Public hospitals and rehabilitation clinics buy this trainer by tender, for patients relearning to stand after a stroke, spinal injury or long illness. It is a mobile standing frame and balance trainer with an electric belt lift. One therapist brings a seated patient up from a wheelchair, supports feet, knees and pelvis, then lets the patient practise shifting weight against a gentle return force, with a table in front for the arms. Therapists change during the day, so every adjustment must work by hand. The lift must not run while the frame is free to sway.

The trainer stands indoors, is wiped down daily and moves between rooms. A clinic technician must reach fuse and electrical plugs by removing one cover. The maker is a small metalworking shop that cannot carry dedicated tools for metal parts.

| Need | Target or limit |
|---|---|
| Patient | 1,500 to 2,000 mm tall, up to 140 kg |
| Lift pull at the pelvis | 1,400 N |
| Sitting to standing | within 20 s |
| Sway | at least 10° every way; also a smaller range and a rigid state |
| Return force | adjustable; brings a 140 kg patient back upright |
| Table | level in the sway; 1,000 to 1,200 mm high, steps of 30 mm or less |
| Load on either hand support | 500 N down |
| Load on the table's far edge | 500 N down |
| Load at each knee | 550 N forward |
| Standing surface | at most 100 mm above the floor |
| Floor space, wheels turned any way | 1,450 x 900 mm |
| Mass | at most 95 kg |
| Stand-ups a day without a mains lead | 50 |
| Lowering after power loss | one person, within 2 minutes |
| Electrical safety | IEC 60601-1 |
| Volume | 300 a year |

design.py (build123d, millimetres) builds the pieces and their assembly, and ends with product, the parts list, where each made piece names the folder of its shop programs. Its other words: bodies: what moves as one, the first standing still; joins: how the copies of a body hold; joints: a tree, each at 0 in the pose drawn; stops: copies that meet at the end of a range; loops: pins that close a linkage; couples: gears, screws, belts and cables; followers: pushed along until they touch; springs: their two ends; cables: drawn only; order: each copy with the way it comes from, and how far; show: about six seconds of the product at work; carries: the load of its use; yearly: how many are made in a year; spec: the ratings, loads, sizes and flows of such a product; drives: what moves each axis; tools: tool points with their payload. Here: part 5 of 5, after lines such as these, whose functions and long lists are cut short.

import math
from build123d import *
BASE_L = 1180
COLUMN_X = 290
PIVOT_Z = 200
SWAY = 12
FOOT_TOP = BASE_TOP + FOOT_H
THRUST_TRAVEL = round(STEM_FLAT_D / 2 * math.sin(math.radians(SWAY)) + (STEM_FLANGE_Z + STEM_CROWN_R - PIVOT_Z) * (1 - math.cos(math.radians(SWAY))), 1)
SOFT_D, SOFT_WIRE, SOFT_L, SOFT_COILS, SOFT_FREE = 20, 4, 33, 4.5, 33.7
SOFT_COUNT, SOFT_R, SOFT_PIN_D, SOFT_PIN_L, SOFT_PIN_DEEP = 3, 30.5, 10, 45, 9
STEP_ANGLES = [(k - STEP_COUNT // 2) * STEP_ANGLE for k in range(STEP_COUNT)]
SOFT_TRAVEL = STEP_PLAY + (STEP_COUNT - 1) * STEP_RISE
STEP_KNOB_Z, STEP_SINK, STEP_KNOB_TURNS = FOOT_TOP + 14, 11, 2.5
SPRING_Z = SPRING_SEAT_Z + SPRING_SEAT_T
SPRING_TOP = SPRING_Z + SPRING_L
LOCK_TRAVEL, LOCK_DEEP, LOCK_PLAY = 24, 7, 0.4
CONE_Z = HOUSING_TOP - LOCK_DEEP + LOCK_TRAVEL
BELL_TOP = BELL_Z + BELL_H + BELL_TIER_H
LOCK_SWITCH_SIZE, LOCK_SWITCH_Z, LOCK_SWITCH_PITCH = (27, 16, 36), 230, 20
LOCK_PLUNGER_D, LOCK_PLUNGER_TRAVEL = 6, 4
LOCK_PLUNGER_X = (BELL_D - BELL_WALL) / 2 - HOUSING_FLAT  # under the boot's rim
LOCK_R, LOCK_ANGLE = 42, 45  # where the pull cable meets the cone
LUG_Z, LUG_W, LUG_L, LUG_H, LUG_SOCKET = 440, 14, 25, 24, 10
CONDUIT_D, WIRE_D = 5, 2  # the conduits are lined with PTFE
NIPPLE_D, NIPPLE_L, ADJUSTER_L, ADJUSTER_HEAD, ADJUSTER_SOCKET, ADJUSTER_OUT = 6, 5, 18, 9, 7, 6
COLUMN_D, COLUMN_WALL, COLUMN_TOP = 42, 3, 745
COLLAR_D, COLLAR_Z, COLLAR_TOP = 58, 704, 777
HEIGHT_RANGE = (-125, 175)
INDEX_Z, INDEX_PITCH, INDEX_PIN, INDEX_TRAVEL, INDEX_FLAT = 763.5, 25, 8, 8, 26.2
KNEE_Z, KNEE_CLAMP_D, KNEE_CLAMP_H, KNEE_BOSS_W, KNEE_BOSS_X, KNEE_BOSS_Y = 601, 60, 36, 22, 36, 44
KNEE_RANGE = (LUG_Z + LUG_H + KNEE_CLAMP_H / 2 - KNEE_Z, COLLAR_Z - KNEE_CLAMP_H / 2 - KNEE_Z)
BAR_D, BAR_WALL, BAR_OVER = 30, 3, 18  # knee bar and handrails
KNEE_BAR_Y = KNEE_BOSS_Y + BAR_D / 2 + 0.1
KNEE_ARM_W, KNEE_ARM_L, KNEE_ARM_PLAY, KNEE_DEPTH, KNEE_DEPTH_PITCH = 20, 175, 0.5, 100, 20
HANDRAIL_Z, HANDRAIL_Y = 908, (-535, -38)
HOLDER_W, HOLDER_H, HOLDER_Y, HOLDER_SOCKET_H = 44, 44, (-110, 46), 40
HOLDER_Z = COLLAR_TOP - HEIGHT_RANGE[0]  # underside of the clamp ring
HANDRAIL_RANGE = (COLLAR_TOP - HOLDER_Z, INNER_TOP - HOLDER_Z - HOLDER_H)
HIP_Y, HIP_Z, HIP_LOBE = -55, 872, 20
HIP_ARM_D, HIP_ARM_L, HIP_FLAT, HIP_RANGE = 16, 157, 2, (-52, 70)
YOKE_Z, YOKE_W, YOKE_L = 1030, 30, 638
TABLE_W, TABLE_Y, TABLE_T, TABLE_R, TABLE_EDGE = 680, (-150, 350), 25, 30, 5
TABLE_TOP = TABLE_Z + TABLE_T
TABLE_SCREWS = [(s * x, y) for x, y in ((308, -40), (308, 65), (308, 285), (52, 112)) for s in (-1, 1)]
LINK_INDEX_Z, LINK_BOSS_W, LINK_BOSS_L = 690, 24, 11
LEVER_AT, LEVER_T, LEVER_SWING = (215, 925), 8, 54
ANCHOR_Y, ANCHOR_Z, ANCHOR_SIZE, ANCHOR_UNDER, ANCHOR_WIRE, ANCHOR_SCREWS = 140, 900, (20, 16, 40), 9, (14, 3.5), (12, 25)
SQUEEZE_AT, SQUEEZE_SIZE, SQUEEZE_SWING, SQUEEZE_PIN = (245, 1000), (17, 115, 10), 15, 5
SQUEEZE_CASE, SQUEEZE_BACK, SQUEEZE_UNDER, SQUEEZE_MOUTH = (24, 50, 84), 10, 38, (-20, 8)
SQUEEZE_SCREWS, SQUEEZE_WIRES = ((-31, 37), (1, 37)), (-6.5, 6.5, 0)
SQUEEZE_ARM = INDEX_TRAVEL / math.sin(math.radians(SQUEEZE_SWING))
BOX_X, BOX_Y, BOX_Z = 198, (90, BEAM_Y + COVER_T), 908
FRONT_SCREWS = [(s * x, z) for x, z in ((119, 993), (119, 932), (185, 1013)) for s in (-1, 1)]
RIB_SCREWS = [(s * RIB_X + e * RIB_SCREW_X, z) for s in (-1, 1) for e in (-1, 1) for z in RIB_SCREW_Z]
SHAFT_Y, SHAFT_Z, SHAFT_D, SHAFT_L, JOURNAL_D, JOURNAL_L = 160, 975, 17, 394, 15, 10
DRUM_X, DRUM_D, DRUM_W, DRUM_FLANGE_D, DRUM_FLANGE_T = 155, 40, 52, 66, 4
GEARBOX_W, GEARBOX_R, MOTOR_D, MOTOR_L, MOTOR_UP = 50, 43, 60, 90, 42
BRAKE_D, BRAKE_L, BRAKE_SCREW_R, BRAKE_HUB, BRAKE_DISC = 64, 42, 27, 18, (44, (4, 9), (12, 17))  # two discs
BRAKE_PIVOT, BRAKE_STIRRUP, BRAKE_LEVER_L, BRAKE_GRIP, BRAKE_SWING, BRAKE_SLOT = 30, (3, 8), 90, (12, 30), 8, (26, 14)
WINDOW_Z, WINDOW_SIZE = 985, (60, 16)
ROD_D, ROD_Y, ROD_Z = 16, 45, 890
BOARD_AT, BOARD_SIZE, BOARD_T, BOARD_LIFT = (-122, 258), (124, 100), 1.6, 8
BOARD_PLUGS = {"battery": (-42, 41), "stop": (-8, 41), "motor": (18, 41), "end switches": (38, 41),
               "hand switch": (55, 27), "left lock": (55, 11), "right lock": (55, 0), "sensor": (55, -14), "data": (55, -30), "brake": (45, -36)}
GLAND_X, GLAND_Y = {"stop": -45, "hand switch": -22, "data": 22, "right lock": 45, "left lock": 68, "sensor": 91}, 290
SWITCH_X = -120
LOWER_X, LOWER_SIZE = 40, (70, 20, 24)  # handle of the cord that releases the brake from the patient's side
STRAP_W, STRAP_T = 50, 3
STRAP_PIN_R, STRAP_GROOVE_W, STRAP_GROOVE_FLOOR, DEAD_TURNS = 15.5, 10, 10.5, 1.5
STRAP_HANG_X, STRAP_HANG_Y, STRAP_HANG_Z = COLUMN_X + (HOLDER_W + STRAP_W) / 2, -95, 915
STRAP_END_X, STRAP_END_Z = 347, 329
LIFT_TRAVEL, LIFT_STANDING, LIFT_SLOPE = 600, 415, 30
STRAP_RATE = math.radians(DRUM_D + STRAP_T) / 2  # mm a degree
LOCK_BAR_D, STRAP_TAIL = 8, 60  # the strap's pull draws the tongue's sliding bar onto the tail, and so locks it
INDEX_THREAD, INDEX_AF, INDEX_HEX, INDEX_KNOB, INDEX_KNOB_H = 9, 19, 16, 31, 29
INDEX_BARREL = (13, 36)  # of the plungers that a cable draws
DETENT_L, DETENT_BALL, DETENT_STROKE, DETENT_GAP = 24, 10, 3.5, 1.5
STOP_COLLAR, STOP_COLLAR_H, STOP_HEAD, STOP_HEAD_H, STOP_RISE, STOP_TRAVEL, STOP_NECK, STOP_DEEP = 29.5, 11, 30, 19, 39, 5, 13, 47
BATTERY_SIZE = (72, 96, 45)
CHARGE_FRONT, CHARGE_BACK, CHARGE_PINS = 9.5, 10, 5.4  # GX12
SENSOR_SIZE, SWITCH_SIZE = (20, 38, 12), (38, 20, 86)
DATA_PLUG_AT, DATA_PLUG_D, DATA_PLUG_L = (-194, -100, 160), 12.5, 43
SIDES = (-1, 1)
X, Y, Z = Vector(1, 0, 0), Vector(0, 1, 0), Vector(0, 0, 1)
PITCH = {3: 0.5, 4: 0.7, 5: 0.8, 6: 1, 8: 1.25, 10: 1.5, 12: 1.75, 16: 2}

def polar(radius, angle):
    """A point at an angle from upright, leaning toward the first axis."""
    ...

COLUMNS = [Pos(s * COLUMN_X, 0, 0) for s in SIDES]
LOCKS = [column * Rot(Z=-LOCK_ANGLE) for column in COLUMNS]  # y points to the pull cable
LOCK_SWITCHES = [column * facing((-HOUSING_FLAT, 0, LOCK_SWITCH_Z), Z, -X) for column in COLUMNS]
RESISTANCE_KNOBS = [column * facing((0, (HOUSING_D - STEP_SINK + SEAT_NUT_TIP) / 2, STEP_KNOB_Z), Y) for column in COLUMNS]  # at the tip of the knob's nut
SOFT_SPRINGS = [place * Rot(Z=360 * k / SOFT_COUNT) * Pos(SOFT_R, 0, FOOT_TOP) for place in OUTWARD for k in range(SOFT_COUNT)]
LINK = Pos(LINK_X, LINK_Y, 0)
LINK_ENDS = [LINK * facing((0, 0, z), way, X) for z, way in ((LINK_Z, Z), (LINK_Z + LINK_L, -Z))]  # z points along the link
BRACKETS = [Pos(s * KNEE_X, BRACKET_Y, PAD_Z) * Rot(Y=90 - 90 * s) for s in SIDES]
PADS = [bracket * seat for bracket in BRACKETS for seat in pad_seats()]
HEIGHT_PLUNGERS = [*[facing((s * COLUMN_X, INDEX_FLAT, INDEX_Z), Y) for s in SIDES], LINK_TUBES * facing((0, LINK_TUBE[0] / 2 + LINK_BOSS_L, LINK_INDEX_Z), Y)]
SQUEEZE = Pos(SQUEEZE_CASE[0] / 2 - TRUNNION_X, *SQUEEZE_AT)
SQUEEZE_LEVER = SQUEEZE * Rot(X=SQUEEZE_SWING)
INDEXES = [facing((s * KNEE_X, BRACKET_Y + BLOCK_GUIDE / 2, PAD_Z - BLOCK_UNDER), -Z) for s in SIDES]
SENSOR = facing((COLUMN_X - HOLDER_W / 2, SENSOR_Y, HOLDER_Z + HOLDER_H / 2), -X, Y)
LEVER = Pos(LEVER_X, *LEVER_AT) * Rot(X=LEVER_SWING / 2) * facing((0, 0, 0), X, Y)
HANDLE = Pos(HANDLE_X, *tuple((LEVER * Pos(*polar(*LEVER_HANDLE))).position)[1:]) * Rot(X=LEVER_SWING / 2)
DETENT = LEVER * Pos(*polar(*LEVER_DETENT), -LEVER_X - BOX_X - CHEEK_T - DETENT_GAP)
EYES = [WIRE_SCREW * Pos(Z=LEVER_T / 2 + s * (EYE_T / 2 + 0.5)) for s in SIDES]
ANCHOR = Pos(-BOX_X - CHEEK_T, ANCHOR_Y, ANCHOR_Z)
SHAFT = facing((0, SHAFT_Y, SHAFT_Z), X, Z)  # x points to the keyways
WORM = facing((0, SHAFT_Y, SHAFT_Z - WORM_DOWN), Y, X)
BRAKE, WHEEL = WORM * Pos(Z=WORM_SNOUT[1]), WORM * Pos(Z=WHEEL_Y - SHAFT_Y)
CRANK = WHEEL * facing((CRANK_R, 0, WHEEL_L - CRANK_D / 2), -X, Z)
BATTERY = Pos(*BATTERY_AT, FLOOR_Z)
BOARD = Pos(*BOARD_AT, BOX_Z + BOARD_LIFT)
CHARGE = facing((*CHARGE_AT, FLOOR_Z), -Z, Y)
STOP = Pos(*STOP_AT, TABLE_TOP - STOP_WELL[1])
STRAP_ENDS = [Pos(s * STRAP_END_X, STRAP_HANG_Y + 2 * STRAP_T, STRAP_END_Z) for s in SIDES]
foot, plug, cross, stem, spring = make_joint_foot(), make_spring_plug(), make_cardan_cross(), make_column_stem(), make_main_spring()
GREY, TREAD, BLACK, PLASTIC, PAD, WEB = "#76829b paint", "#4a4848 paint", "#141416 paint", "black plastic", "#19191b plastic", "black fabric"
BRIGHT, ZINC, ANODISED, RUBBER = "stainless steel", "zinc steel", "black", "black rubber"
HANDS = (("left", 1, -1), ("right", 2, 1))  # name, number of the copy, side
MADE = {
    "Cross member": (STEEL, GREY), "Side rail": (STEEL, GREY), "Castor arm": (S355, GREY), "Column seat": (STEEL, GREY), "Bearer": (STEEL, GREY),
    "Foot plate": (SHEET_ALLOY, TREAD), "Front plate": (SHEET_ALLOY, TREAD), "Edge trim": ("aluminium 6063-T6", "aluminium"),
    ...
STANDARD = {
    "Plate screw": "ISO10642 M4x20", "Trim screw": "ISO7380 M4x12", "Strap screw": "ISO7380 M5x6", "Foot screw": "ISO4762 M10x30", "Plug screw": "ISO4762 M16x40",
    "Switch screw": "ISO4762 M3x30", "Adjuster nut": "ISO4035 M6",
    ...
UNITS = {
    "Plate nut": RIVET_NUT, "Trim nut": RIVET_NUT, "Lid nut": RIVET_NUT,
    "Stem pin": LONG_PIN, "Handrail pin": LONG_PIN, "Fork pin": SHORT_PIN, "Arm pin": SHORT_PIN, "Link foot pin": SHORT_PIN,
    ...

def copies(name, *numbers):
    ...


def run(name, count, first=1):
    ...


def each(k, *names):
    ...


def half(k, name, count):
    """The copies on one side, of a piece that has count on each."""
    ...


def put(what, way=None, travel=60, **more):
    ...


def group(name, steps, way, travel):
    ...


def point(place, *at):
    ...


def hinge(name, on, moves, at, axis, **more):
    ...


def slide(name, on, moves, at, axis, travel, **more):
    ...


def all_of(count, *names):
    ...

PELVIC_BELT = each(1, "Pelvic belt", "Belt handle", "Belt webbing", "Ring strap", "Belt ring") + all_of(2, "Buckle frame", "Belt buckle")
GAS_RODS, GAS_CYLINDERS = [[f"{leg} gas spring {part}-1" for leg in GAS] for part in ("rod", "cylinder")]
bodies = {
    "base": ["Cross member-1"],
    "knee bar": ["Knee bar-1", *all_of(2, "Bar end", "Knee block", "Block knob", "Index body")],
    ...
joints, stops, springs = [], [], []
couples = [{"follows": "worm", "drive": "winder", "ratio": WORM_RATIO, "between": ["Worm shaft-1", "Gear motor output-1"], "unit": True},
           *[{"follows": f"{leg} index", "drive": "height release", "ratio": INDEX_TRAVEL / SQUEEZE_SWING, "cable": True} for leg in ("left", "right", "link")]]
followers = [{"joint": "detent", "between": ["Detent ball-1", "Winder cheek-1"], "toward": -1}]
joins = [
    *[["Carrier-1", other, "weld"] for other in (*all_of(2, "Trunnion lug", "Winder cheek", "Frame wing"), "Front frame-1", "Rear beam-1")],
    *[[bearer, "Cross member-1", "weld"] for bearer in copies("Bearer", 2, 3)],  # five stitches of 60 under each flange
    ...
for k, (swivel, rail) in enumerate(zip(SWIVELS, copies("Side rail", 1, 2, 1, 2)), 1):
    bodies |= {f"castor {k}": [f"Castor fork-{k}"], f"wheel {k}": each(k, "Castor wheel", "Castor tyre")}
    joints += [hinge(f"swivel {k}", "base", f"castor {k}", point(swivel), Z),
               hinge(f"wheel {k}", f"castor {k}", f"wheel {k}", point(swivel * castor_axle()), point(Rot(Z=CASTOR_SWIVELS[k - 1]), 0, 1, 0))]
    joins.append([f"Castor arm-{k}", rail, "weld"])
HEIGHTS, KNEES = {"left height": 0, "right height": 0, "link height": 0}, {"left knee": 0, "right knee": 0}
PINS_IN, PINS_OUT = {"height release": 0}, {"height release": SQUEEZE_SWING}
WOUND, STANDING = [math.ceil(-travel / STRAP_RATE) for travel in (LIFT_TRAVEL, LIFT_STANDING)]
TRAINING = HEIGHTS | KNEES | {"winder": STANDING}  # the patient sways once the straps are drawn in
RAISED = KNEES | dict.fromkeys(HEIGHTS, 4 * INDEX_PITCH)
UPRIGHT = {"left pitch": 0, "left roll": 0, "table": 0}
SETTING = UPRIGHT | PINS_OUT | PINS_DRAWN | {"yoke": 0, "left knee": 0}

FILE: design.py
for hand, k, s in HANDS:
    x, holder, lock = s * COLUMN_X, f"{hand.title()} rail holder-1", LOCKS[k - 1]
    slackened = {f"{hand} resistance knob": 360 * STEP_KNOB_TURNS}
    bodies |= {
        f"{hand} cross": [f"Cardan cross-{k}"],
        f"{hand} column": each(k, "Column stem", "Column tube", "Knee sleeve", "Cable lug", "Wire guide", "Lock spring",
                               "Stem pin", "Cable adjuster", "Adjuster nut", "Guide bush", "Column collar", "Height plunger")
                          + [GAS_RODS[k - 1]] + half(k, "Upper cardan pin", 2) + half(k, "Collar screw", 2) + ["Data plug-1"] * (s < 0),
        f"{hand} resistance knob": each(k, "Resistance knob", "Knob nut"),
        f"{hand} sleeve": [f"Stiffness sleeve-{k}"],
        f"{hand} spring seat": [f"Spring seat-{k}"],
        f"{hand} thrust cup": each(k, "Thrust cup", "Thrust washer", "Main spring"),
        f"{hand} cone": each(k, "Lock cone", "Joint boot", "Wire nipple"),
        f"{hand} switch plunger": [f"Lock switch plunger-{k}"],
        f"{hand} wire eye": [f"Wire eye-{k}"],
        f"{hand} index pin": [f"Height pin-{k}"],
        f"{hand} inner column": each(k, "Inner tube", "Guide piston", "Column fork", "Fork pin", "Yoke pin") + [GAS_CYLINDERS[k - 1]] + half(k, "Piston pin", 2),
        f"{hand} knee clamp": each(k, "Knee clamp", "Knee knob", "Bar pivot"),
        f"{hand} knee pads": each(k, "Knee bracket", "Knee arm", "Arm pin") + half(k, "Pad plate", 3) + half(k, "Knee pad", 3) + half(k, "Pad screw", 6),
        f"{hand} knee index pin": [f"Index pin-{k}"],
        f"{hand} handrail": [holder, *each(k, "Clamping lever", "Handrail", "Handrail plug", "Handrail screw", "Handrail pin", "Hip knob", "Rail key"),
                             *(PELVIC_BELT if s < 0 else ["Tilt sensor-1", *run("Sensor screw", 2)])],
        f"{hand} hip pad": each(k, "Hip arm", "Hip plate", "Hip pad"),
        f"{hand} tongue": each(k, "Tongue grip", "Buckle tongue", "Tongue lock bar"),
    }
    joints += [
        # The tilt is 12 degrees all round with the cone lifted, 6 at the middle notch, none with it down; the joints give the widest
        hinge(f"{hand} pitch", "base", f"{hand} cross", (x, 0, PIVOT_Z), X, range=[-SWAY, SWAY], after=TRAINING),
        hinge(f"{hand} roll", f"{hand} cross", f"{hand} column", (x, 0, PIVOT_Z), Y, range=[-SWAY, SWAY], after=TRAINING),
        hinge(f"{hand} resistance", "base", f"{hand} sleeve", (x, 0, FOOT_TOP), Z, range=[STEP_ANGLES[0], STEP_ANGLES[-1]],
              holds_by=each(k, "Knob nut", "Spring housing"), after=slackened),
        {"name": f"{hand} resistance knob", "type": "screw", "on": f"{hand} sleeve", "moves": f"{hand} resistance knob", "at": point(RESISTANCE_KNOBS[k - 1]),
         "axis": [0, 1, 0], "pitch": PITCH[6], "range": [0, 360 * STEP_KNOB_TURNS]},
        slide(f"{hand} spring seat", "base", f"{hand} spring seat", (x, 0, SPRING_Z), Z, (-SOFT_TRAVEL, 0),  # only the leaning column presses it down
              after=TRAINING | slackened | {f"{hand} resistance": STEP_ANGLES[0], f"{hand} pitch": SWAY}),
        slide(f"{hand} thrust", "base", f"{hand} thrust cup", (x, 0, SPRING_TOP), Z, (-THRUST_TRAVEL - 0.1, 0)),
        slide(f"{hand} lock", f"{hand} column", f"{hand} cone", (x, 0, BELL_TOP), Z, (-LOCK_TRAVEL, 0)),
        slide(f"{hand} lock switch", "base", f"{hand} switch plunger", point(LOCK_SWITCHES[k - 1], LOCK_PLUNGER_X, 0, 0), -Z, (0, LOCK_PLUNGER_TRAVEL)),
        slide(f"{hand} index", f"{hand} column", f"{hand} index pin", point(HEIGHT_PLUNGERS[k - 1]), Y, (0, INDEX_TRAVEL)),
        slide(f"{hand} height", f"{hand} column", f"{hand} inner column", (x, 0, COLUMN_TOP), Z, HEIGHT_RANGE, holds_by=each(k, "Height pin", "Inner tube"), after=SETTING),
        slide(f"{hand} knee", f"{hand} column", f"{hand} knee clamp", (x, 0, KNEE_Z), Z, KNEE_RANGE, holds_by=each(k, "Knee knob", "Knee sleeve"),
              after=UPRIGHT | {"knee bar": 0, "left height": 0}),
        slide(f"{hand} handrail", f"{hand} inner column", f"{hand} handrail", (x, 0, HOLDER_Z), Z, HANDRAIL_RANGE, holds_by=[holder, f"Inner tube-{k}"]),
        slide(f"{hand} hip", f"{hand} handrail", f"{hand} hip pad", (x, HIP_Y, HIP_Z), -s * X, HIP_RANGE, holds_by=each(k, "Hip knob", "Hip arm")),
        slide(f"{hand} knee index", "knee bar", f"{hand} knee index pin", point(INDEXES[k - 1]), -Z, (0, INDEX_TRAVEL)),
        slide(f"{hand} knee depth", "knee bar", f"{hand} knee pads", point(BRACKETS[k - 1]), -Y, (0, KNEE_DEPTH), holds_by=[f"Index pin-{k}", f"Knee arm-{k}"],
              after={f"{hand} knee index": INDEX_TRAVEL}),
        hinge(f"{hand} wire eye", "release lever", f"{hand} wire eye", point(EYES[k - 1]), X, range=[0, LEVER_SWING], holds_by="load"),
        {"name": f"{hand} strap", "type": "cord", "on": f"{hand} handrail", "moves": f"{hand} tongue", "axis": [0, 0, -1], "range": [-LIFT_TRAVEL, 0],
         "at": [s * (COLUMN_X + (HOLDER_W + STRAP_T) / 2), STRAP_HANG_Y, STRAP_HANG_Z]},  # where its inner edge leaves the holder
    ]
    couples += [
        {"follows": f"{hand} lock", "drive": "release", "ratio": -LOCK_TRAVEL / LEVER_SWING, "cable": True},
        {"follows": f"{hand} strap", "drive": "winder", "ratio": STRAP_RATE, "drum": f"Strap drum-{k}"},
    ]
    followers += [
        {"joint": f"{hand} thrust", "between": each(k, "Thrust washer", "Column stem"), "toward": 1},
        {"joint": f"{hand} lock switch", "between": each(k, "Lock switch plunger", "Joint boot"), "toward": -1},
    ]
    stops += [
        *[{"joint": f"{hand} {way}", "at": end * SWAY, "between": each(k, "Column tube", "Buffer rim")} for way in ("pitch", "roll") for end in SIDES],
        {"joint": f"{hand} spring seat", "at": 0, "between": each(k, "Spring seat", "Spring plug")},
        {"joint": f"{hand} spring seat", "at": -SOFT_TRAVEL, "between": each(k, "Spring seat", "Stiffness sleeve")},
        {"joint": f"{hand} height", "at": HEIGHT_RANGE[0], "between": each(k, "Guide piston", "Column stem")},
        {"joint": f"{hand} height", "at": HEIGHT_RANGE[1], "between": each(k, "Guide piston", "Guide bush")},
        {"joint": f"{hand} knee", "at": KNEE_RANGE[0], "between": each(k, "Knee clamp", "Cable lug")},
        {"joint": f"{hand} knee", "at": KNEE_RANGE[1], "between": each(k, "Knee clamp", "Column collar")},
        {"joint": f"{hand} knee depth", "at": KNEE_DEPTH, "between": each(k, "Arm pin", "Knee block")},
    ]
    springs += [
        *[{"copy": copy, "from": ["base", point(place)], "to": [f"{hand} spring seat", point(place, 0, 0, SOFT_L)]}
          for copy, place in zip(half(k, "Soft spring", SOFT_COUNT), SOFT_SPRINGS[(k - 1) * SOFT_COUNT:])],
        {"copy": f"Main spring-{k}", "from": [f"{hand} spring seat", [x, 0, SPRING_Z]], "to": [f"{hand} thrust cup", [x, 0, SPRING_TOP]]},
        {"copy": f"Lock spring-{k}", "from": [f"{hand} cone", point(lock, 0, LOCK_R, BELL_TOP)], "to": [f"{hand} column", point(lock, 0, LOCK_R, LUG_Z)]},
    ]
    joins += [
        *[[f"Side rail-{k}", other, "weld"] for other in ("Cross member-1", f"Column seat-{k}", *run("Bearer", 4))],
        [f"Column seat-{k}", "Cross member-1", "weld"],
        *[[f"Heel band-{k}", post, "weld"] for post in half(k, "Heel post", 4)],
        *[[peg, post, "glue"] for peg, post in zip(half(k, "Heel peg", 2), half(k, "Heel post", 4))],
        *[[f"Winder cheek-{k}", other, "weld"] for other in ("Front frame-1", "Rear beam-1", *each(k, "Rear bar", "Drum guard", "Frame wing"))],
        *[[f"Trunnion lug-{k}", other, "weld"] for other in ("Rear beam-1", f"Frame wing-{k}")],
        *[[*each(k, a, b), how] for a, b, how in (
            ("Lower cardan pin", "Spring plug", "press"), ("Plug pin", "Spring plug", "press"), ("Column stem", "Column tube", "glue"),
            ("Stem pin", "Column stem", "press"), ("Joint foot", "Spring housing", "weld"), ("Buffer rim", "Spring housing", "glue"), ("Joint boot", "Lock cone", "snap"),
            ("Cable lug", "Knee sleeve", "weld"), ("Wire guide", "Cable lug", "glue"), ("Guide piston", "Inner tube", "press"),
            ("Fork pin", "Column fork", "press"), ("Yoke pin", "Column fork", "press"), ("Handrail plug", "Handrail", "press"),
            ("Knee arm", "Knee bracket", "weld"), ("Arm pin", "Knee arm", "press"), ("Knob nut", "Resistance knob", "glue"),
            ("Hip arm", "Hip plate", "weld"), ("Hip pad", "Hip plate", "glue"), ("Trunnion bush", "Trunnion lug", "press"))],
        *[[pin, f"{seat}-{k}", "press"] for name, seat in (("Upper cardan pin", "Column stem"), ("Piston pin", "Inner tube")) for pin in half(k, name, 2)],
        *[[pin, f"Joint foot-{k}", "press"] for pin in half(k, "Seat pin", SOFT_COUNT)],
        [f"Rail key-{k}", holder, "glue"], [f"Handrail pin-{k}", holder, "press"], [f"Bar end-{k}", "Knee bar-1", "press"],
        [f"Bearing inner ring-{k}", "Drum shaft-1", "press"], [f"Buckle frame-{k}", "Belt webbing-1", "rests"],  # in its stitched loop
    ]
joints += [
    hinge("yoke", "left inner column", "yoke", (-COLUMN_X, 0, YOKE_Z), Y, range=[-SWAY, SWAY], after=TRAINING),
    hinge("knee bar", "left knee clamp", "knee bar", (-COLUMN_X, KNEE_BAR_Y, KNEE_Z), Y, range=[-SWAY, SWAY], after=TRAINING),
    hinge("table", "yoke", "table", (0, 0, YOKE_Z), X, range=[-SWAY, SWAY], after=TRAINING),
    {"name": "link", "type": "ball", "on": "base", "moves": "link", "at": point(LINK_ENDS[0]), "axis": [0, 0, 1],
     "range": {"tilt": [-SWAY, SWAY], "lean": [-SWAY, SWAY], "turn": [-SWAY, SWAY]}, "after": TRAINING},
    slide("link index", "link", "link index pin", point(HEIGHT_PLUNGERS[2]), -Y, (0, INDEX_TRAVEL)),
    hinge("height release", "table", "height lever", point(SQUEEZE), -X, range=[0, SQUEEZE_SWING], holds_by="hand"),
    slide("link height", "link", "inner link", point(LINK, 0, 0, LINK_INDEX_Z), Z, HEIGHT_RANGE, holds_by=["Height pin-3", "Link slide-1"], after=SETTING),
    hinge("release", "table", "release lever", point(LEVER), -X, range=[0, LEVER_SWING], holds_by=["Detent ball-1", "Winder cheek-1"]),
    slide("detent", "release lever", "detent ball", point(DETENT), -X, (0, DETENT_STROKE)),
    hinge("winder", "table", "winder", point(SHAFT), X, range=[WOUND, 0]),
    hinge("worm", "table", "worm", point(WORM), Y),
    hinge("wheel handle", "worm", "wheel handle", point(CRANK), -Z, range=[0, 90], holds_by="hand"),
    hinge("brake release", "table", "brake lever", point(BRAKE, 0, 0, BRAKE_PIVOT), -X, range=[0, BRAKE_SWING], holds_by="hand"),  # toward the patient
    slide("emergency stop", "table", "stop head", point(STOP), -Z, (0, STOP_TRAVEL)),
]


def base_steps():
    steps = [put(["Cross member-1"]), put(run("Column seat", 2), -Z), put(run("Bearer", 4), -Z), put(["Side rail-1"], -X), put(["Side rail-2"], X),
             put(run("Castor arm", 4), -Z, 80), put(["Link lug-1"], Y), put(run("Plate nut", 12), Z), put(run("Trim nut", 2), -Y),
             *[put(each(k, "Castor head", "Castor fork", "Castor wheel", "Castor tyre"), -Z) for k in range(1, 5)],
             put(["Foot plate-1", "Front plate-1"], Z), put(run("Plate screw", 12), Z), put(["Edge trim-1"], -Y), put(run("Trim screw", 2), -Y)]
    for hand, k, s in HANDS:
        cup = [put([f"Heel band-{k}"]), put(half(k, "Heel post", 4), Z), put(half(k, "Heel peg", 2), Z), put([f"Hook strap-{k}"], Z), put([f"Foot strap-{k}"], Z),
               *[put([copy], way * X) for name in ("Strap washer", "Strap screw") for copy, way in zip(half(k, name, 2), SIDES)]]
        steps += group(f"{hand} heel cup", cup, Z, 60)
    return steps + [put(each(k, "Ball lock pin", "Ball lock pin handle"), Z, 80) for k in range(1, 5)]


def column_steps(hand, k, s):
    def one(name, *way):
        return put([f"{name}-{k}"], *way)

    def pair(name, axis=X):
        return [put([copy], way * axis) for copy, way in zip(half(k, name, 2), SIDES)]

    holder = f"{hand.title()} rail holder-1"
    cardan = [one("Column stem"), one("Cardan cross", -Z), *pair("Upper cardan pin", Y), one("Spring plug", -Z), one("Lower cardan pin", X), one("Plug pin", -Z),
              one("Column tube", Z, 110), one("Stem pin", X)]
    return group(f"{hand} column", [
        one("Spring housing"), *group(f"{hand} joint foot", [one("Joint foot"), put(half(k, "Seat pin", SOFT_COUNT), Z)], -Z, 90), one("Grease nipple", Y),
        one("Stiffness sleeve", Z, 220), *group(f"{hand} resistance knob", [one("Resistance knob"), one("Knob nut", -Y)], Y, 40),
        put(half(k, "Soft spring", SOFT_COUNT), Z, 220), *[one(name, Z, 220) for name in ("Spring seat", "Main spring", "Thrust cup", "Thrust washer")],
        *group(f"{hand} cardan", cardan, Z, 240), one("Buffer rim", Z, 500),
        put(each(k, "Lock switch", "Lock switch plunger"), -X), put(half(k, "Switch screw", 2), -X),
        *group(f"{hand} cone", [one("Lock cone"), one("Wire nipple", -Z), one("Joint boot", -Z, 80)], Z, 480), one("Lock spring", Z, 420),
        *group(f"{hand} knee sleeve", [one("Knee sleeve"), one("Cable lug", -Z), one("Wire guide", -Z), one("Adjuster nut", Z, 300), one("Cable adjuster", Z, 300)], Z, 440),
        one("Knee clamp", Z, 180), one("Knee knob", s * X), put([GAS_RODS[k - 1], GAS_CYLINDERS[k - 1]], Z, 440),
        *group(f"{hand} inner tube", [one("Inner tube"), one("Guide piston", -Z), *pair("Piston pin")], Z, 520),
        one("Guide bush", Z, 360), one("Column collar", Z, 320), *pair("Collar screw"),
        put(each(k, "Height plunger", "Height pin"), Y), *group(f"{hand} rail holder", [put([holder]), one("Rail key", Z)], Z, 180),
        *group(f"{hand} fork", [one("Column fork"), one("Head boot", -Z, 110)], Z, 80), one("Fork pin", X),
    ], Z, 100) + [put(half(k, "Foot screw", 4), -Z), one("Plug screw", -Z)]  # the plug screw draws the main spring to its preload


def knee_steps():
    steps = [put(["Knee bar-1"])]
    for hand, k, s in HANDS:
        pads = [put([f"Knee bracket-{k}"]), put([f"Knee arm-{k}"], Y)]
        for n in range(3 * k - 2, 3 * k + 1):
            way = Plane(PADS[n - 1]).z_dir
            pads += [*group(f"pad {n}", [put([f"Pad plate-{n}"]), put([f"Knee pad-{n}"], way)], way, 10), put(half(n, "Pad screw", 2), -way, 20)]
        pads += [put([f"Knee block-{k}"], Y, 200), put([f"Arm pin-{k}"], s * X), put(each(k, "Index body", "Index pin"), -Z)]
        steps += [*group(f"{hand} knee pads", pads, s * X, 320), put([f"Block knob-{k}"], Y, 80), put([f"Bar end-{k}"], s * X)]
    return group("knee support", steps, Y, 260) + [put(run("Bar pivot", 2), Y)]


def winder_steps():
    """The bearings are pressed onto the shaft by their inner rings; the caps slide over them afterwards."""
    steps = [put(["Drum shaft-1"]), put(["Shaft key-2"], Z), put(each(1, "Gear motor", "Gear motor output", "Worm shaft"), X, 240), put(copies("Shaft key", 1, 3), Z),
             put(each(1, "Brake", "Brake disc", "Brake lever"), Y, 120), put(run("Brake screw", 3), Y), put(each(1, "Hand wheel", "Wheel handle"), Y), put(["Wheel pin-1"], X)]
    for hand, k, s in HANDS:
        steps += [put([f"Strap drum-{k}"], s * X, 90), put([f"Drum screw-{k}"], Z), put([f"Strap pin-{k}"], -s * X, 65),
                  put(each(k, "Bearing inner ring", "Bearing outer ring"), s * X, 30)]
    steps = group("winder", steps, -Z, 180) + [put(run("Motor screw", 4), Z)]
    for hand, k, s in HANDS:
        steps += [put([f"Bearing cap-{k}"], s * X, 40), put(half(k, "Cap screw", 3), s * X)]
    return steps


def table_steps():
    glands, screws = len(GLAND_X), len(TABLE_SCREWS)
    lever = [put(["Release lever-1"]), put(["Release handle-1"], -X), put(["Detent body-1", "Detent ball-1"], -X)]
    cover = [put(["Winder cover-1"]), put(run("Standoff", 4) + run("Cable gland", glands), -Z), put(run("Gland nut", glands) + ["Charging socket-1"], Z),
             put(["Control board-1", "Battery-1"], Z, 150), put(run("Board screw", 4), Z), put(run("Battery screw", 4) + ["Charging socket nut-1"], -Z)]
    top = [put(["Table-1"]), put(run("Table insert", screws), -Z), put(["Body cushion-1"], Z, 80),
           put(["Emergency stop-1", "Emergency stop head-1"], Z), put(["Emergency stop nut-1"], -Z, 20)]
    carrier = [put(["Carrier-1"]), put(["Rear beam-1"], -Z), put(all_of(2, "Trunnion lug", "Winder cheek"), -Z),
               put(["Front frame-1", "Link lug-2", *all_of(2, "Frame wing", "Rear bar", "Drum guard")], -Z, 200), put(run("Lid nut", 2), Y),
               put(["Trunnion bush-1"], X, 20), put(["Trunnion bush-2"], -X, 20), *winder_steps(),
               put(["Lever washer-1"], -X), *group("release lever", lever, -X, 20), put(["Lever pivot-1"], -X), put(["Lever nut-1"], X, 30),
               put(["Cable anchor-1"], -X), put(run("Anchor screw", 2), -X),
               *[put([copy], -X) for copy in ("Wire spacer-1", *run("Wire eye", 2), "Wire washer-1", "Wire screw-1")],
               put(each(1, "Height lever case", "Height lever"), -Z), put(run("Lever case screw", 2), X, 35), *group("table", top, Plane(HANDLE).z_dir, 90),
               put(run("Table screw", screws), -Z, 200), put(["Ball knob-1"], Plane(HANDLE).z_dir), put(["Emergency stop contacts-1"], -Z),
               *group("cover", cover, -Z, 160), put(run("Floor screw", 2), -Z), put(run("Front screw", len(FRONT_SCREWS)) + all_of(2, "Cover rib", "Strap guide"), -Y, 80),
               put(run("Rib screw", len(RIB_SCREWS)) + run("Guide screw", 4), -Y, 30),
               put(["Rear lid-1"], Y), put(run("Rear screw", 4), Y)]  # motor, brake and end switches are plugged in before the lid goes on
    yoke = [put(["Yoke-1"]), put(copies("Yoke bush", 1, 3), -Y), put(copies("Yoke bush", 2, 4), Y)]
    return [
        *group("yoke", yoke, Z, 100), put(run("Yoke pin", 2), -Y), *group("carrier", carrier, Z, 220),
        put(run("Trunnion washer", 2), -Y), put(["Trunnion screw-1"], -X), put(["Trunnion screw-2"], X),
        put(["Tie rod-1"], -Z), put(["Tie rod screw-1"], -X, 30), put(["Tie rod screw-2"], X, 30), put(["Hand switch-1"], -Z, 30),
        put(["Lowering handle-1"], -Z, 30),
    ]


def link_steps():
    """The rod ends are screwed in until the table lies level."""
    link = [put(["Link plug-1"]), put([GAS_RODS[2], GAS_CYLINDERS[2]], Z), *group("link tube", [put(["Link tube-1"]), put(["Link boss-1"], -Y)], Z, 720),
            put(["Link slide-1"], Z, 480), put(["Link plug-2"], Z), put(["Link foot pin-1", "Link head pin-1"], X), put(each(3, "Height plunger", "Height pin"), -Y)]
    for k, way in ((1, -Z), (2, Z)):
        link += [put([f"Rod end nut-{k}"], way), put(each(k, "Rod end", "Rod end ball"), way)]
    return [put(copies("Link spacer", 2, 4), -X), *group("link", link, -X, 120), put(copies("Link spacer", 1, 3), -Y, 20),
            put(["Link screw-1"], -Y), put(["Link screw-2"], path=[[0, -60, 0], [0, 0, -60], [-100, 0, 0]]), put(run("Link nut", 2), Y)]


def fitting_steps():
    steps = [put(["Tilt sensor-1"], -X), put(run("Sensor screw", 2), -X), put(["Data plug-1"], -Y), put(run("Handrail", 2), -Y, 80), put(run("Handrail plug", 2), -Y)]
    for hand, k, s in HANDS:
        steps += [*group(f"{hand} hip pad", [put([f"Hip arm-{k}"]), put([f"Hip plate-{k}"], -s * X), put([f"Hip pad-{k}"], -s * X)], -s * X, 110),
                  put([f"Hip knob-{k}"], -Z, 30), put(each(k, "Handrail pin", "Handrail screw", "Clamping lever"), s * X),
                  put(each(k, "Tongue grip", "Buckle tongue", "Tongue lock bar"), -Z)]
    belt = [put(["Pelvic belt-1"]), put(["Belt handle-1"], -Y), put(["Belt webbing-1"], in_place="threaded"),
            *[put(each(k, "Buckle frame", "Belt buckle"), along="Belt webbing-1") for k in (1, 2)],
            put(["Belt ring-1"], -Y), put(["Ring strap-1"], in_place="threaded")]
    return steps + group("pelvic belt", belt, -Y, 200)


def cable(d, finish, *stretches):
    """Each stretch is a body and the points at which the cable lies on it."""
    way = [(body, Vector(at)) for body, *points in stretches for at in points]
    ahead, behind = way[1:] + way[-1:], way[:1] + way[:-1]
    runs = [((b - p).normalized() if b != p else b - p) + ((p - a).normalized() if a != p else p - a) for (_, a), (_, p), (_, b) in zip(behind, way, ahead)]
    return {"d": d, "finish": finish, "through": [[body, [round(v, 2) for v in p], [round(v, 3) for v in r.normalized()]] for (body, p), r in zip(way, runs)]}


def plug(name, across=0, rise=28):
    """Out of a socket of the board, straight up."""
    x, y = BOARD_PLUGS[name]
    return [point(BOARD, x + across, y, BOARD_T + z) for z in (11 if name in ("battery", "motor", "stop") else 6, rise)]


def through_gland(name, height):
    """From its socket over the worm's shaft, and down through its gland."""
    (x, y, _), end = plug(name)[0], GLAND_X[name]
    return [*plug(name), (0.85 * x + 0.15 * end, (y + GLAND_Y) / 2, height), (0.2 * x + 0.8 * end, (y + 3 * GLAND_Y) / 4, height),
            *[(end, GLAND_Y, BOX_Z + z) for z in (30, 0, -26, -36)]]


# Rails. 24 V from the battery, which an outside charger fills through the charging socket: 10 A fuse, emergency stop, the 30 A relays K1 (raise) and K2 (lower),
# and in series with either the 30 A relay K3, to the gear motor (6.2 A rated, 9.3 A peak, 20 A as it starts). At rest K3 closes the motor on a resistor of 3.3 ohms.
# The coils are fed from behind the emergency stop, through both lock switches, the hand switch and the motor's end switches: unlocked, the lift runs neither way.
# The brake's coil (0.67 A) lies beside K3's, on a plug and a lead of its own, so that it closes whenever a button, a switch, the stop or the supply lets go.
# A shunt and a comparator drop relays and brake at the current that the hand switch's dial sets for the patient: 1.8 to 6.6 A, or about 400 to 1550 N.
# The hand switch shows the battery's charge, and under 23.8 V, with about a tenth of it left, the board's buzzer sounds while a button is held.
# 5 V 20 mA: from the computer, through the data lead and the board to the tilt sensor, whose data go back the same way.
LEADS = (("red plastic", -2.5), ("black plastic", 2.5))
BATTERY_SIDE = -BATTERY_SIZE[0] / 2
cables = [
    *[cable(3, colour, ("table", *plug("battery", across), (-140, 305 + across, 970), (-60, 309 + across, 976), (60, 309 + across, 976), (98, 272 + across, 960),
                        point(BATTERY, BATTERY_SIDE, 8 + across, 35))) for colour, across in LEADS],
    *[cable(2, colour, ("table", *[point(CHARGE, across, 0, -z) for z in (CHARGE_BACK, 22)], *[point(BATTERY, BATTERY_SIDE - x, across - 22, 35) for x in (14, 0)]))
      for colour, across in LEADS],
    *[cable(3, colour, ("table", *plug("motor", across, 40), (-112 + across, 290, 1000), (-80, 276 + across, 1024), (-MOTOR_D / 2, 270 + across, SHAFT_Z + MOTOR_UP)))
      for colour, across in LEADS],
    cable(4, "grey plastic", ("table", *plug("end switches", 0, 40), (-90, 270, 1005), (-75, 220, 1030), (-50, 193, 1034), (-GEARBOX_W / 2, 188, 1034))),
    cable(4, "grey plastic", ("table", *plug("brake", 0, 30), *[point(BRAKE, *polar(BRAKE_D / 2 + out, -120), BRAKE_L - 20) for out in (20, 0)])),
    cable(6, RUBBER, ("table", *through_gland("stop", 962), (-90, 250, 850), (-190, 130, 845), (-240, 75, 900), point(STOP, 0, 10, -80), point(STOP, 0, 10, -STOP_DEEP))),
    # The lowering cord hangs slack between the brake's lever and its handle
    cable(3, "red plastic", ("brake lever", point(BRAKE, 0, BRAKE_LEVER_L - 8, BRAKE_PIVOT - BRAKE_GRIP[0] / 2)),
          ("table", (5, 195, 848), (20, 130, 830), (36, 80, 845), (LOWER_X, ROD_Y + LOWER_SIZE[1] / 2, ROD_Z - ROD_D / 2 - 1 - LOWER_SIZE[2] / 2))),
    # The data lead hangs free; its end is taken along by the left column
    cable(5, RUBBER, ("table", *through_gland("data", 960), (-40, 240, 835), (-170, 90, 825), (-205, -10, 800), (-238, -170, 690)),
          ("left column", (-228, -185, 560), (-208, -170, 440), (-214, -145, 300), *[Vector(DATA_PLUG_AT) + Z * (DATA_PLUG_L + z) for z in (20, 0)])),
    # The hand switch's lead reaches the seated patient. Parked, it hangs doubled over the tie rod
    cable(5, RUBBER, ("table", *through_gland("hand switch", 970), (-5, 250, 785), (70, 160, 715), (130, 85, 790), (162, ROD_Y + 16, ROD_Z - 8), (166, ROD_Y, ROD_Z + 11),
                      (160, ROD_Y - 16, ROD_Z - 8), (110, 50, 780), (50, 80, 728), (-25, 75, 790), (-52, ROD_Y + 16, ROD_Z - 8), (-58, ROD_Y, ROD_Z + 11),
                      (-62, ROD_Y - 16, ROD_Z - 8), (-70, 32, 790), (-96, 40, 745), *[(SWITCH_X, ROD_Y, ROD_Z - ROD_D / 2 - SWITCH_SIZE[2] - z) for z in (20, 1)])),
    cable(5, RUBBER, ("table", *through_gland("sensor", 967), (105, 260, 805), (140, 170, 770)),
          ("right handrail", (190, 70, 795), (235, 5, 850), point(SENSOR, 0, 36, 6), point(SENSOR, 0, SENSOR_SIZE[1] / 2, 6))),
]
LOCK_LOOPS = ([(20, 290, 845), (-150, 280, 850), (-245, 220, 720), (-265, 160, 650)], [(62, 270, 740), (100, 225, 645), (160, 180, 609), (222, 135, 652)])
# The locks' conduits are 790 and 1075 long, and their seats lie 652 and 909 apart at the greatest height and full sway.
# Those of the height release have 90 or more to spare there. All hang in loops that keep a radius of about 50 over the whole range.
CONDUIT_LOOPS = ([(-212, 73, 873), (-199, 56, 818), (-176, 78, 769), (-176, 130, 742), (-217, 169, 748), (-266, 154, 774), (-281, 99, 784), (-268, 48, 759)],
                 [(-187, 64, 868), (-120, 66, 812), (-45, 118, 785), (31, 173, 785), (115, 203, 805), (205, 190, 825), (277, 130, 828), (312, 60, 787)])
HEIGHT_LOOPS = ([(-321, 227, 890), (-331, 258, 847), (-337, 288, 802), (-332, 295, 749), (-317, 269, 706), (-300, 220, 694), (-290, 172, 716), (-289, 129, 749)],
                [(-288, 225, 870), (-235, 260, 815), (-150, 305, 785), (-50, 335, 765), (60, 340, 745), (165, 315, 730), (245, 255, 735), (283, 165, 755)],
                [(-316, 199, 889), (-328, 159, 852), (-340, 109, 827), (-345, 67, 790), (-339, 51, 738), (-322, 73, 690), (-304, 122, 671), (-292, 177, 680)])
# Each 50 mm lift strap runs from its pin round the drum, through its guide and over the rail holder, as a band of strands
STRANDS = [(n / 16 - 0.5) * (STRAP_W - STRAP_T) for n in range(17)]
WRAP_ANGLE = round(360 * DEAD_TURNS)
STRAP_WRAP = [((DRUM_X, SHAFT_Y + y, SHAFT_Z + z), X)
              for y, z in (polar((DRUM_D + STRAP_T) / 2 + STRAP_T * (angle <= WRAP_ANGLE - 360), angle) for angle in range(WRAP_ANGLE, -1, -45))]
STRAP_RUN = [*[((DRUM_X, BOX_Y[0] + y, WINDOW_Z), X) for y in (8, -2, -10, -20)], ((160, 20, 984), (1, 0, 0.15)), ((182, -45, 976), (0.6, 0.35, 0.7))]
STRAP_DROP = [((235, -86, 960), (0.15, 0.1, 1)), ((292, STRAP_HANG_Y, 955), (0.1, 0, 1)), ((328, STRAP_HANG_Y, 948), (0.6, 0, 0.8)),
              ((STRAP_HANG_X, STRAP_HANG_Y, STRAP_HANG_Z), X)]
# Its end goes round the tongue's lock bar and back under itself; the tail is folded and stitched, so that it cannot run out
LOCK_BAR_WRAP = [(0, 100), (0, 20), (0, -7), (2, -13), (4, -7), (2, -1.5), (1, 2), (1, 20), (1, STRAP_TAIL), (2, STRAP_TAIL), (2, 20)]  # layer and height
STRAP_END = [((STRAP_END_X, STRAP_HANG_Y + layer * STRAP_T, STRAP_END_Z + z), X) for layer, z in LOCK_BAR_WRAP]


def strand(stations, side, offset):
    points = [Vector(at) + Vector(across).normalized() * offset for at, across in stations]
    return [(side * p.X, p.Y, p.Z) for p in points]

for (hand, k, s), loop, lead in zip(HANDS, CONDUIT_LOOPS, LOCK_LOOPS):
    anchor = [point(ANCHOR, -ANCHOR_WIRE[0], y, s * ANCHOR_WIRE[1]) for y in (ANCHOR_SIZE[1], LUG_SOCKET, 0, -15)]
    seat = LUG_Z + LUG_H + ADJUSTER_OUT + ADJUSTER_HEAD - ADJUSTER_SOCKET
    lug = [point(LOCKS[k - 1], 0, LOCK_R, z) for z in (COLLAR_Z, KNEE_Z, seat, BELL_TOP, CONE_Z)]
    column, switch = (f"{hand} column", *lug[:3]), LOCK_SWITCHES[k - 1]
    cables += [
        cable(4, RUBBER, ("table", *through_gland(f"{hand} lock", 972 + 3 * s), *lead),
              (f"{hand} column", *[point(COLUMNS[k - 1], *at) for at in ((-s * 30, 110, 720), (0, 100, 700), (15, 95, 480), (10, 100, 320))]),
              ("base", point(switch, -15, -85, -45), point(switch, 14, -25, -60), *[point(switch, 14, 0, -LOCK_SWITCH_SIZE[2] / 2 - z) for z in (15, 0)])),
        cable(CONDUIT_D, RUBBER, ("table", *anchor[1:], *loop), column),
        cable(WIRE_D, "steel", ("release lever", point(EYES[k - 1])), ("table", *anchor, *loop), column, (f"{hand} cone", *lug[3:])),
        *[cable(STRAP_T, WEB, ("table", *strand(STRAP_WRAP + STRAP_RUN, s, offset)), (f"{hand} handrail", *strand(STRAP_DROP, s, offset)),
                (f"{hand} tongue", *strand(STRAP_END, s, offset))) for offset in STRANDS],
    ]
for leg, body, plunger, x, loop in zip(("left", "right", "link"), ("left column", "right column", "link"), HEIGHT_PLUNGERS, SQUEEZE_WIRES, HEIGHT_LOOPS):
    conduit = [("table", *[point(SQUEEZE, x, -SQUEEZE_ARM, z - SQUEEZE_UNDER) for z in (LUG_SOCKET, 0, -20)], *loop),
               (body, *[point(plunger, 0, 0, INDEX_BARREL[1] + z) for z in (15, 0, -ADJUSTER_SOCKET)])]
    cables += [cable(CONDUIT_D, RUBBER, *conduit),
               cable(WIRE_D, "steel", ("height lever", point(SQUEEZE_LEVER, x, -SQUEEZE_ARM, 0)), *conduit, (f"{leg} index pin", point(plunger, 0, 0, INDEX_HEX)))]

LOCKED, RELEASED = [dict.fromkeys(("release", "left wire eye", "right wire eye"), angle) for angle in (LEVER_SWING, 0)]
PADS_FREE, PADS_HELD = [{f"{hand} knee index": travel for hand, k, s in HANDS} for travel in (INDEX_TRAVEL, 0)]
PADS_OUT, PADS_BACK = [{f"{hand} knee depth": travel for hand, k, s in HANDS} for travel in (4 * KNEE_DEPTH_PITCH, 0)]
HIPS_OPEN, HIPS_HELD = [{f"{hand} hip": travel for hand, k, s in HANDS} for travel in (HIP_RANGE[0], 0)]
LIFT_WAY = [0, *[round(v, 3) for v in polar(1, -90 - LIFT_SLOPE)]]  # from the drums to the pelvis of a seated patient

product = {
    "name": "Dynamic standing frame and balance trainer with electric belt lift",
    "yearly": 300,
    "pieces": {
        **{name: {"folder": name.lower().replace(" ", "_"), "material": material, "finish": finish} for name, (material, finish) in MADE.items()},
        **{name: {"bought": size} for name, size in STANDARD.items()},
        **UNITS,
    },
    "bodies": bodies,
    "joins": joins,
    "joints": joints,
    "stops": stops,
    "loops": [{"between": ["yoke", "right inner column"], "at": [COLUMN_X, 0, YOKE_Z], "axis": [0, 1, 0]},
              {"between": ["knee bar", "right knee clamp"], "at": [COLUMN_X, KNEE_BAR_Y, KNEE_Z], "axis": [0, 1, 0]},
              {"between": ["inner link", "table"], "at": point(LINK_ENDS[1]), "axis": [0, 1, 0], "type": "ball"}],
    "couples": couples,
    "followers": followers,
    "springs": springs,
    "cables": cables,
    "drives": [{"joint": "winder", "by": ["Gear motor-1", "Gear motor output-1"], "rated": 40, "peak": 60, "speed": 90, "brake": True}],
    "tools": [{"on": f"Buckle tongue-{k}", "at": point(STRAP_ENDS[k - 1]), "payload_kg": 70} for k in (1, 2)],
    "carries": [{"on": ["Foot plate-1"], "newtons": 1400}],
    "order": base_steps() + column_steps(*HANDS[0]) + column_steps(*HANDS[1]) + knee_steps() + table_steps() + link_steps() + fitting_steps(),
    "show": [
        {"move": HEIGHTS | KNEES | LOCKED | PINS_OUT | PADS_FREE | HIPS_OPEN, "seconds": 0.4},
        {"move": RAISED | PADS_OUT, "seconds": 0.7},
        {"move": RAISED | PINS_IN | PADS_HELD, "seconds": 0.2},
        {"move": RAISED | {"winder": STANDING}, "seconds": 1.2},
        {"move": RAISED | HIPS_HELD | RELEASED, "seconds": 0.3},
        *[{"move": RAISED | {"left pitch": pitch * SWAY, "left roll": roll * SWAY}, "seconds": 0.7} for pitch, roll in ((-1, 0), (0, 1), (1, 0), (0, -1), (0, 0))],
        {"move": RAISED | LOCKED | HIPS_OPEN, "seconds": 0.3},
        {"move": RAISED | {"winder": 0}, "seconds": 0.8},
        {"move": RAISED | PINS_OUT | PADS_FREE, "seconds": 0.2},
        {"move": HEIGHTS | KNEES | PADS_BACK | HIPS_HELD, "seconds": 0.5},
        {"move": HEIGHTS | KNEES | RELEASED | PINS_IN | PADS_HELD, "seconds": 0.3},
    ],
    "spec": {"size": [BASE_L, 780, None], "grams": 77000, "volts": 24, "watts": 150, "ip": 20,
             "work": [{"drive": "winder", "by": "motor", "out": "left strap", "travel": LIFT_TRAVEL, "newtons": 1400, "rated": 40000}],
             "loads": [{"on": "Handrail-2", "newtons": 500, "way": [0, 0, -1], "at": [COLUMN_X, -400, HANDRAIL_Z + BAR_D / 2]},
                       *[{"on": pad, "newtons": 550, "way": [0, 1, 0]} for pad in copies("Knee pad", 1, 4)],
                       *[{"on": drum, "newtons": 700, "way": LIFT_WAY} for drum in run("Strap drum", 2)],
                       {"on": "Table-1", "newtons": 500, "way": [0, 0, -1], "at": [0, TABLE_Y[1] - TABLE_R, TABLE_TOP]}]},
}
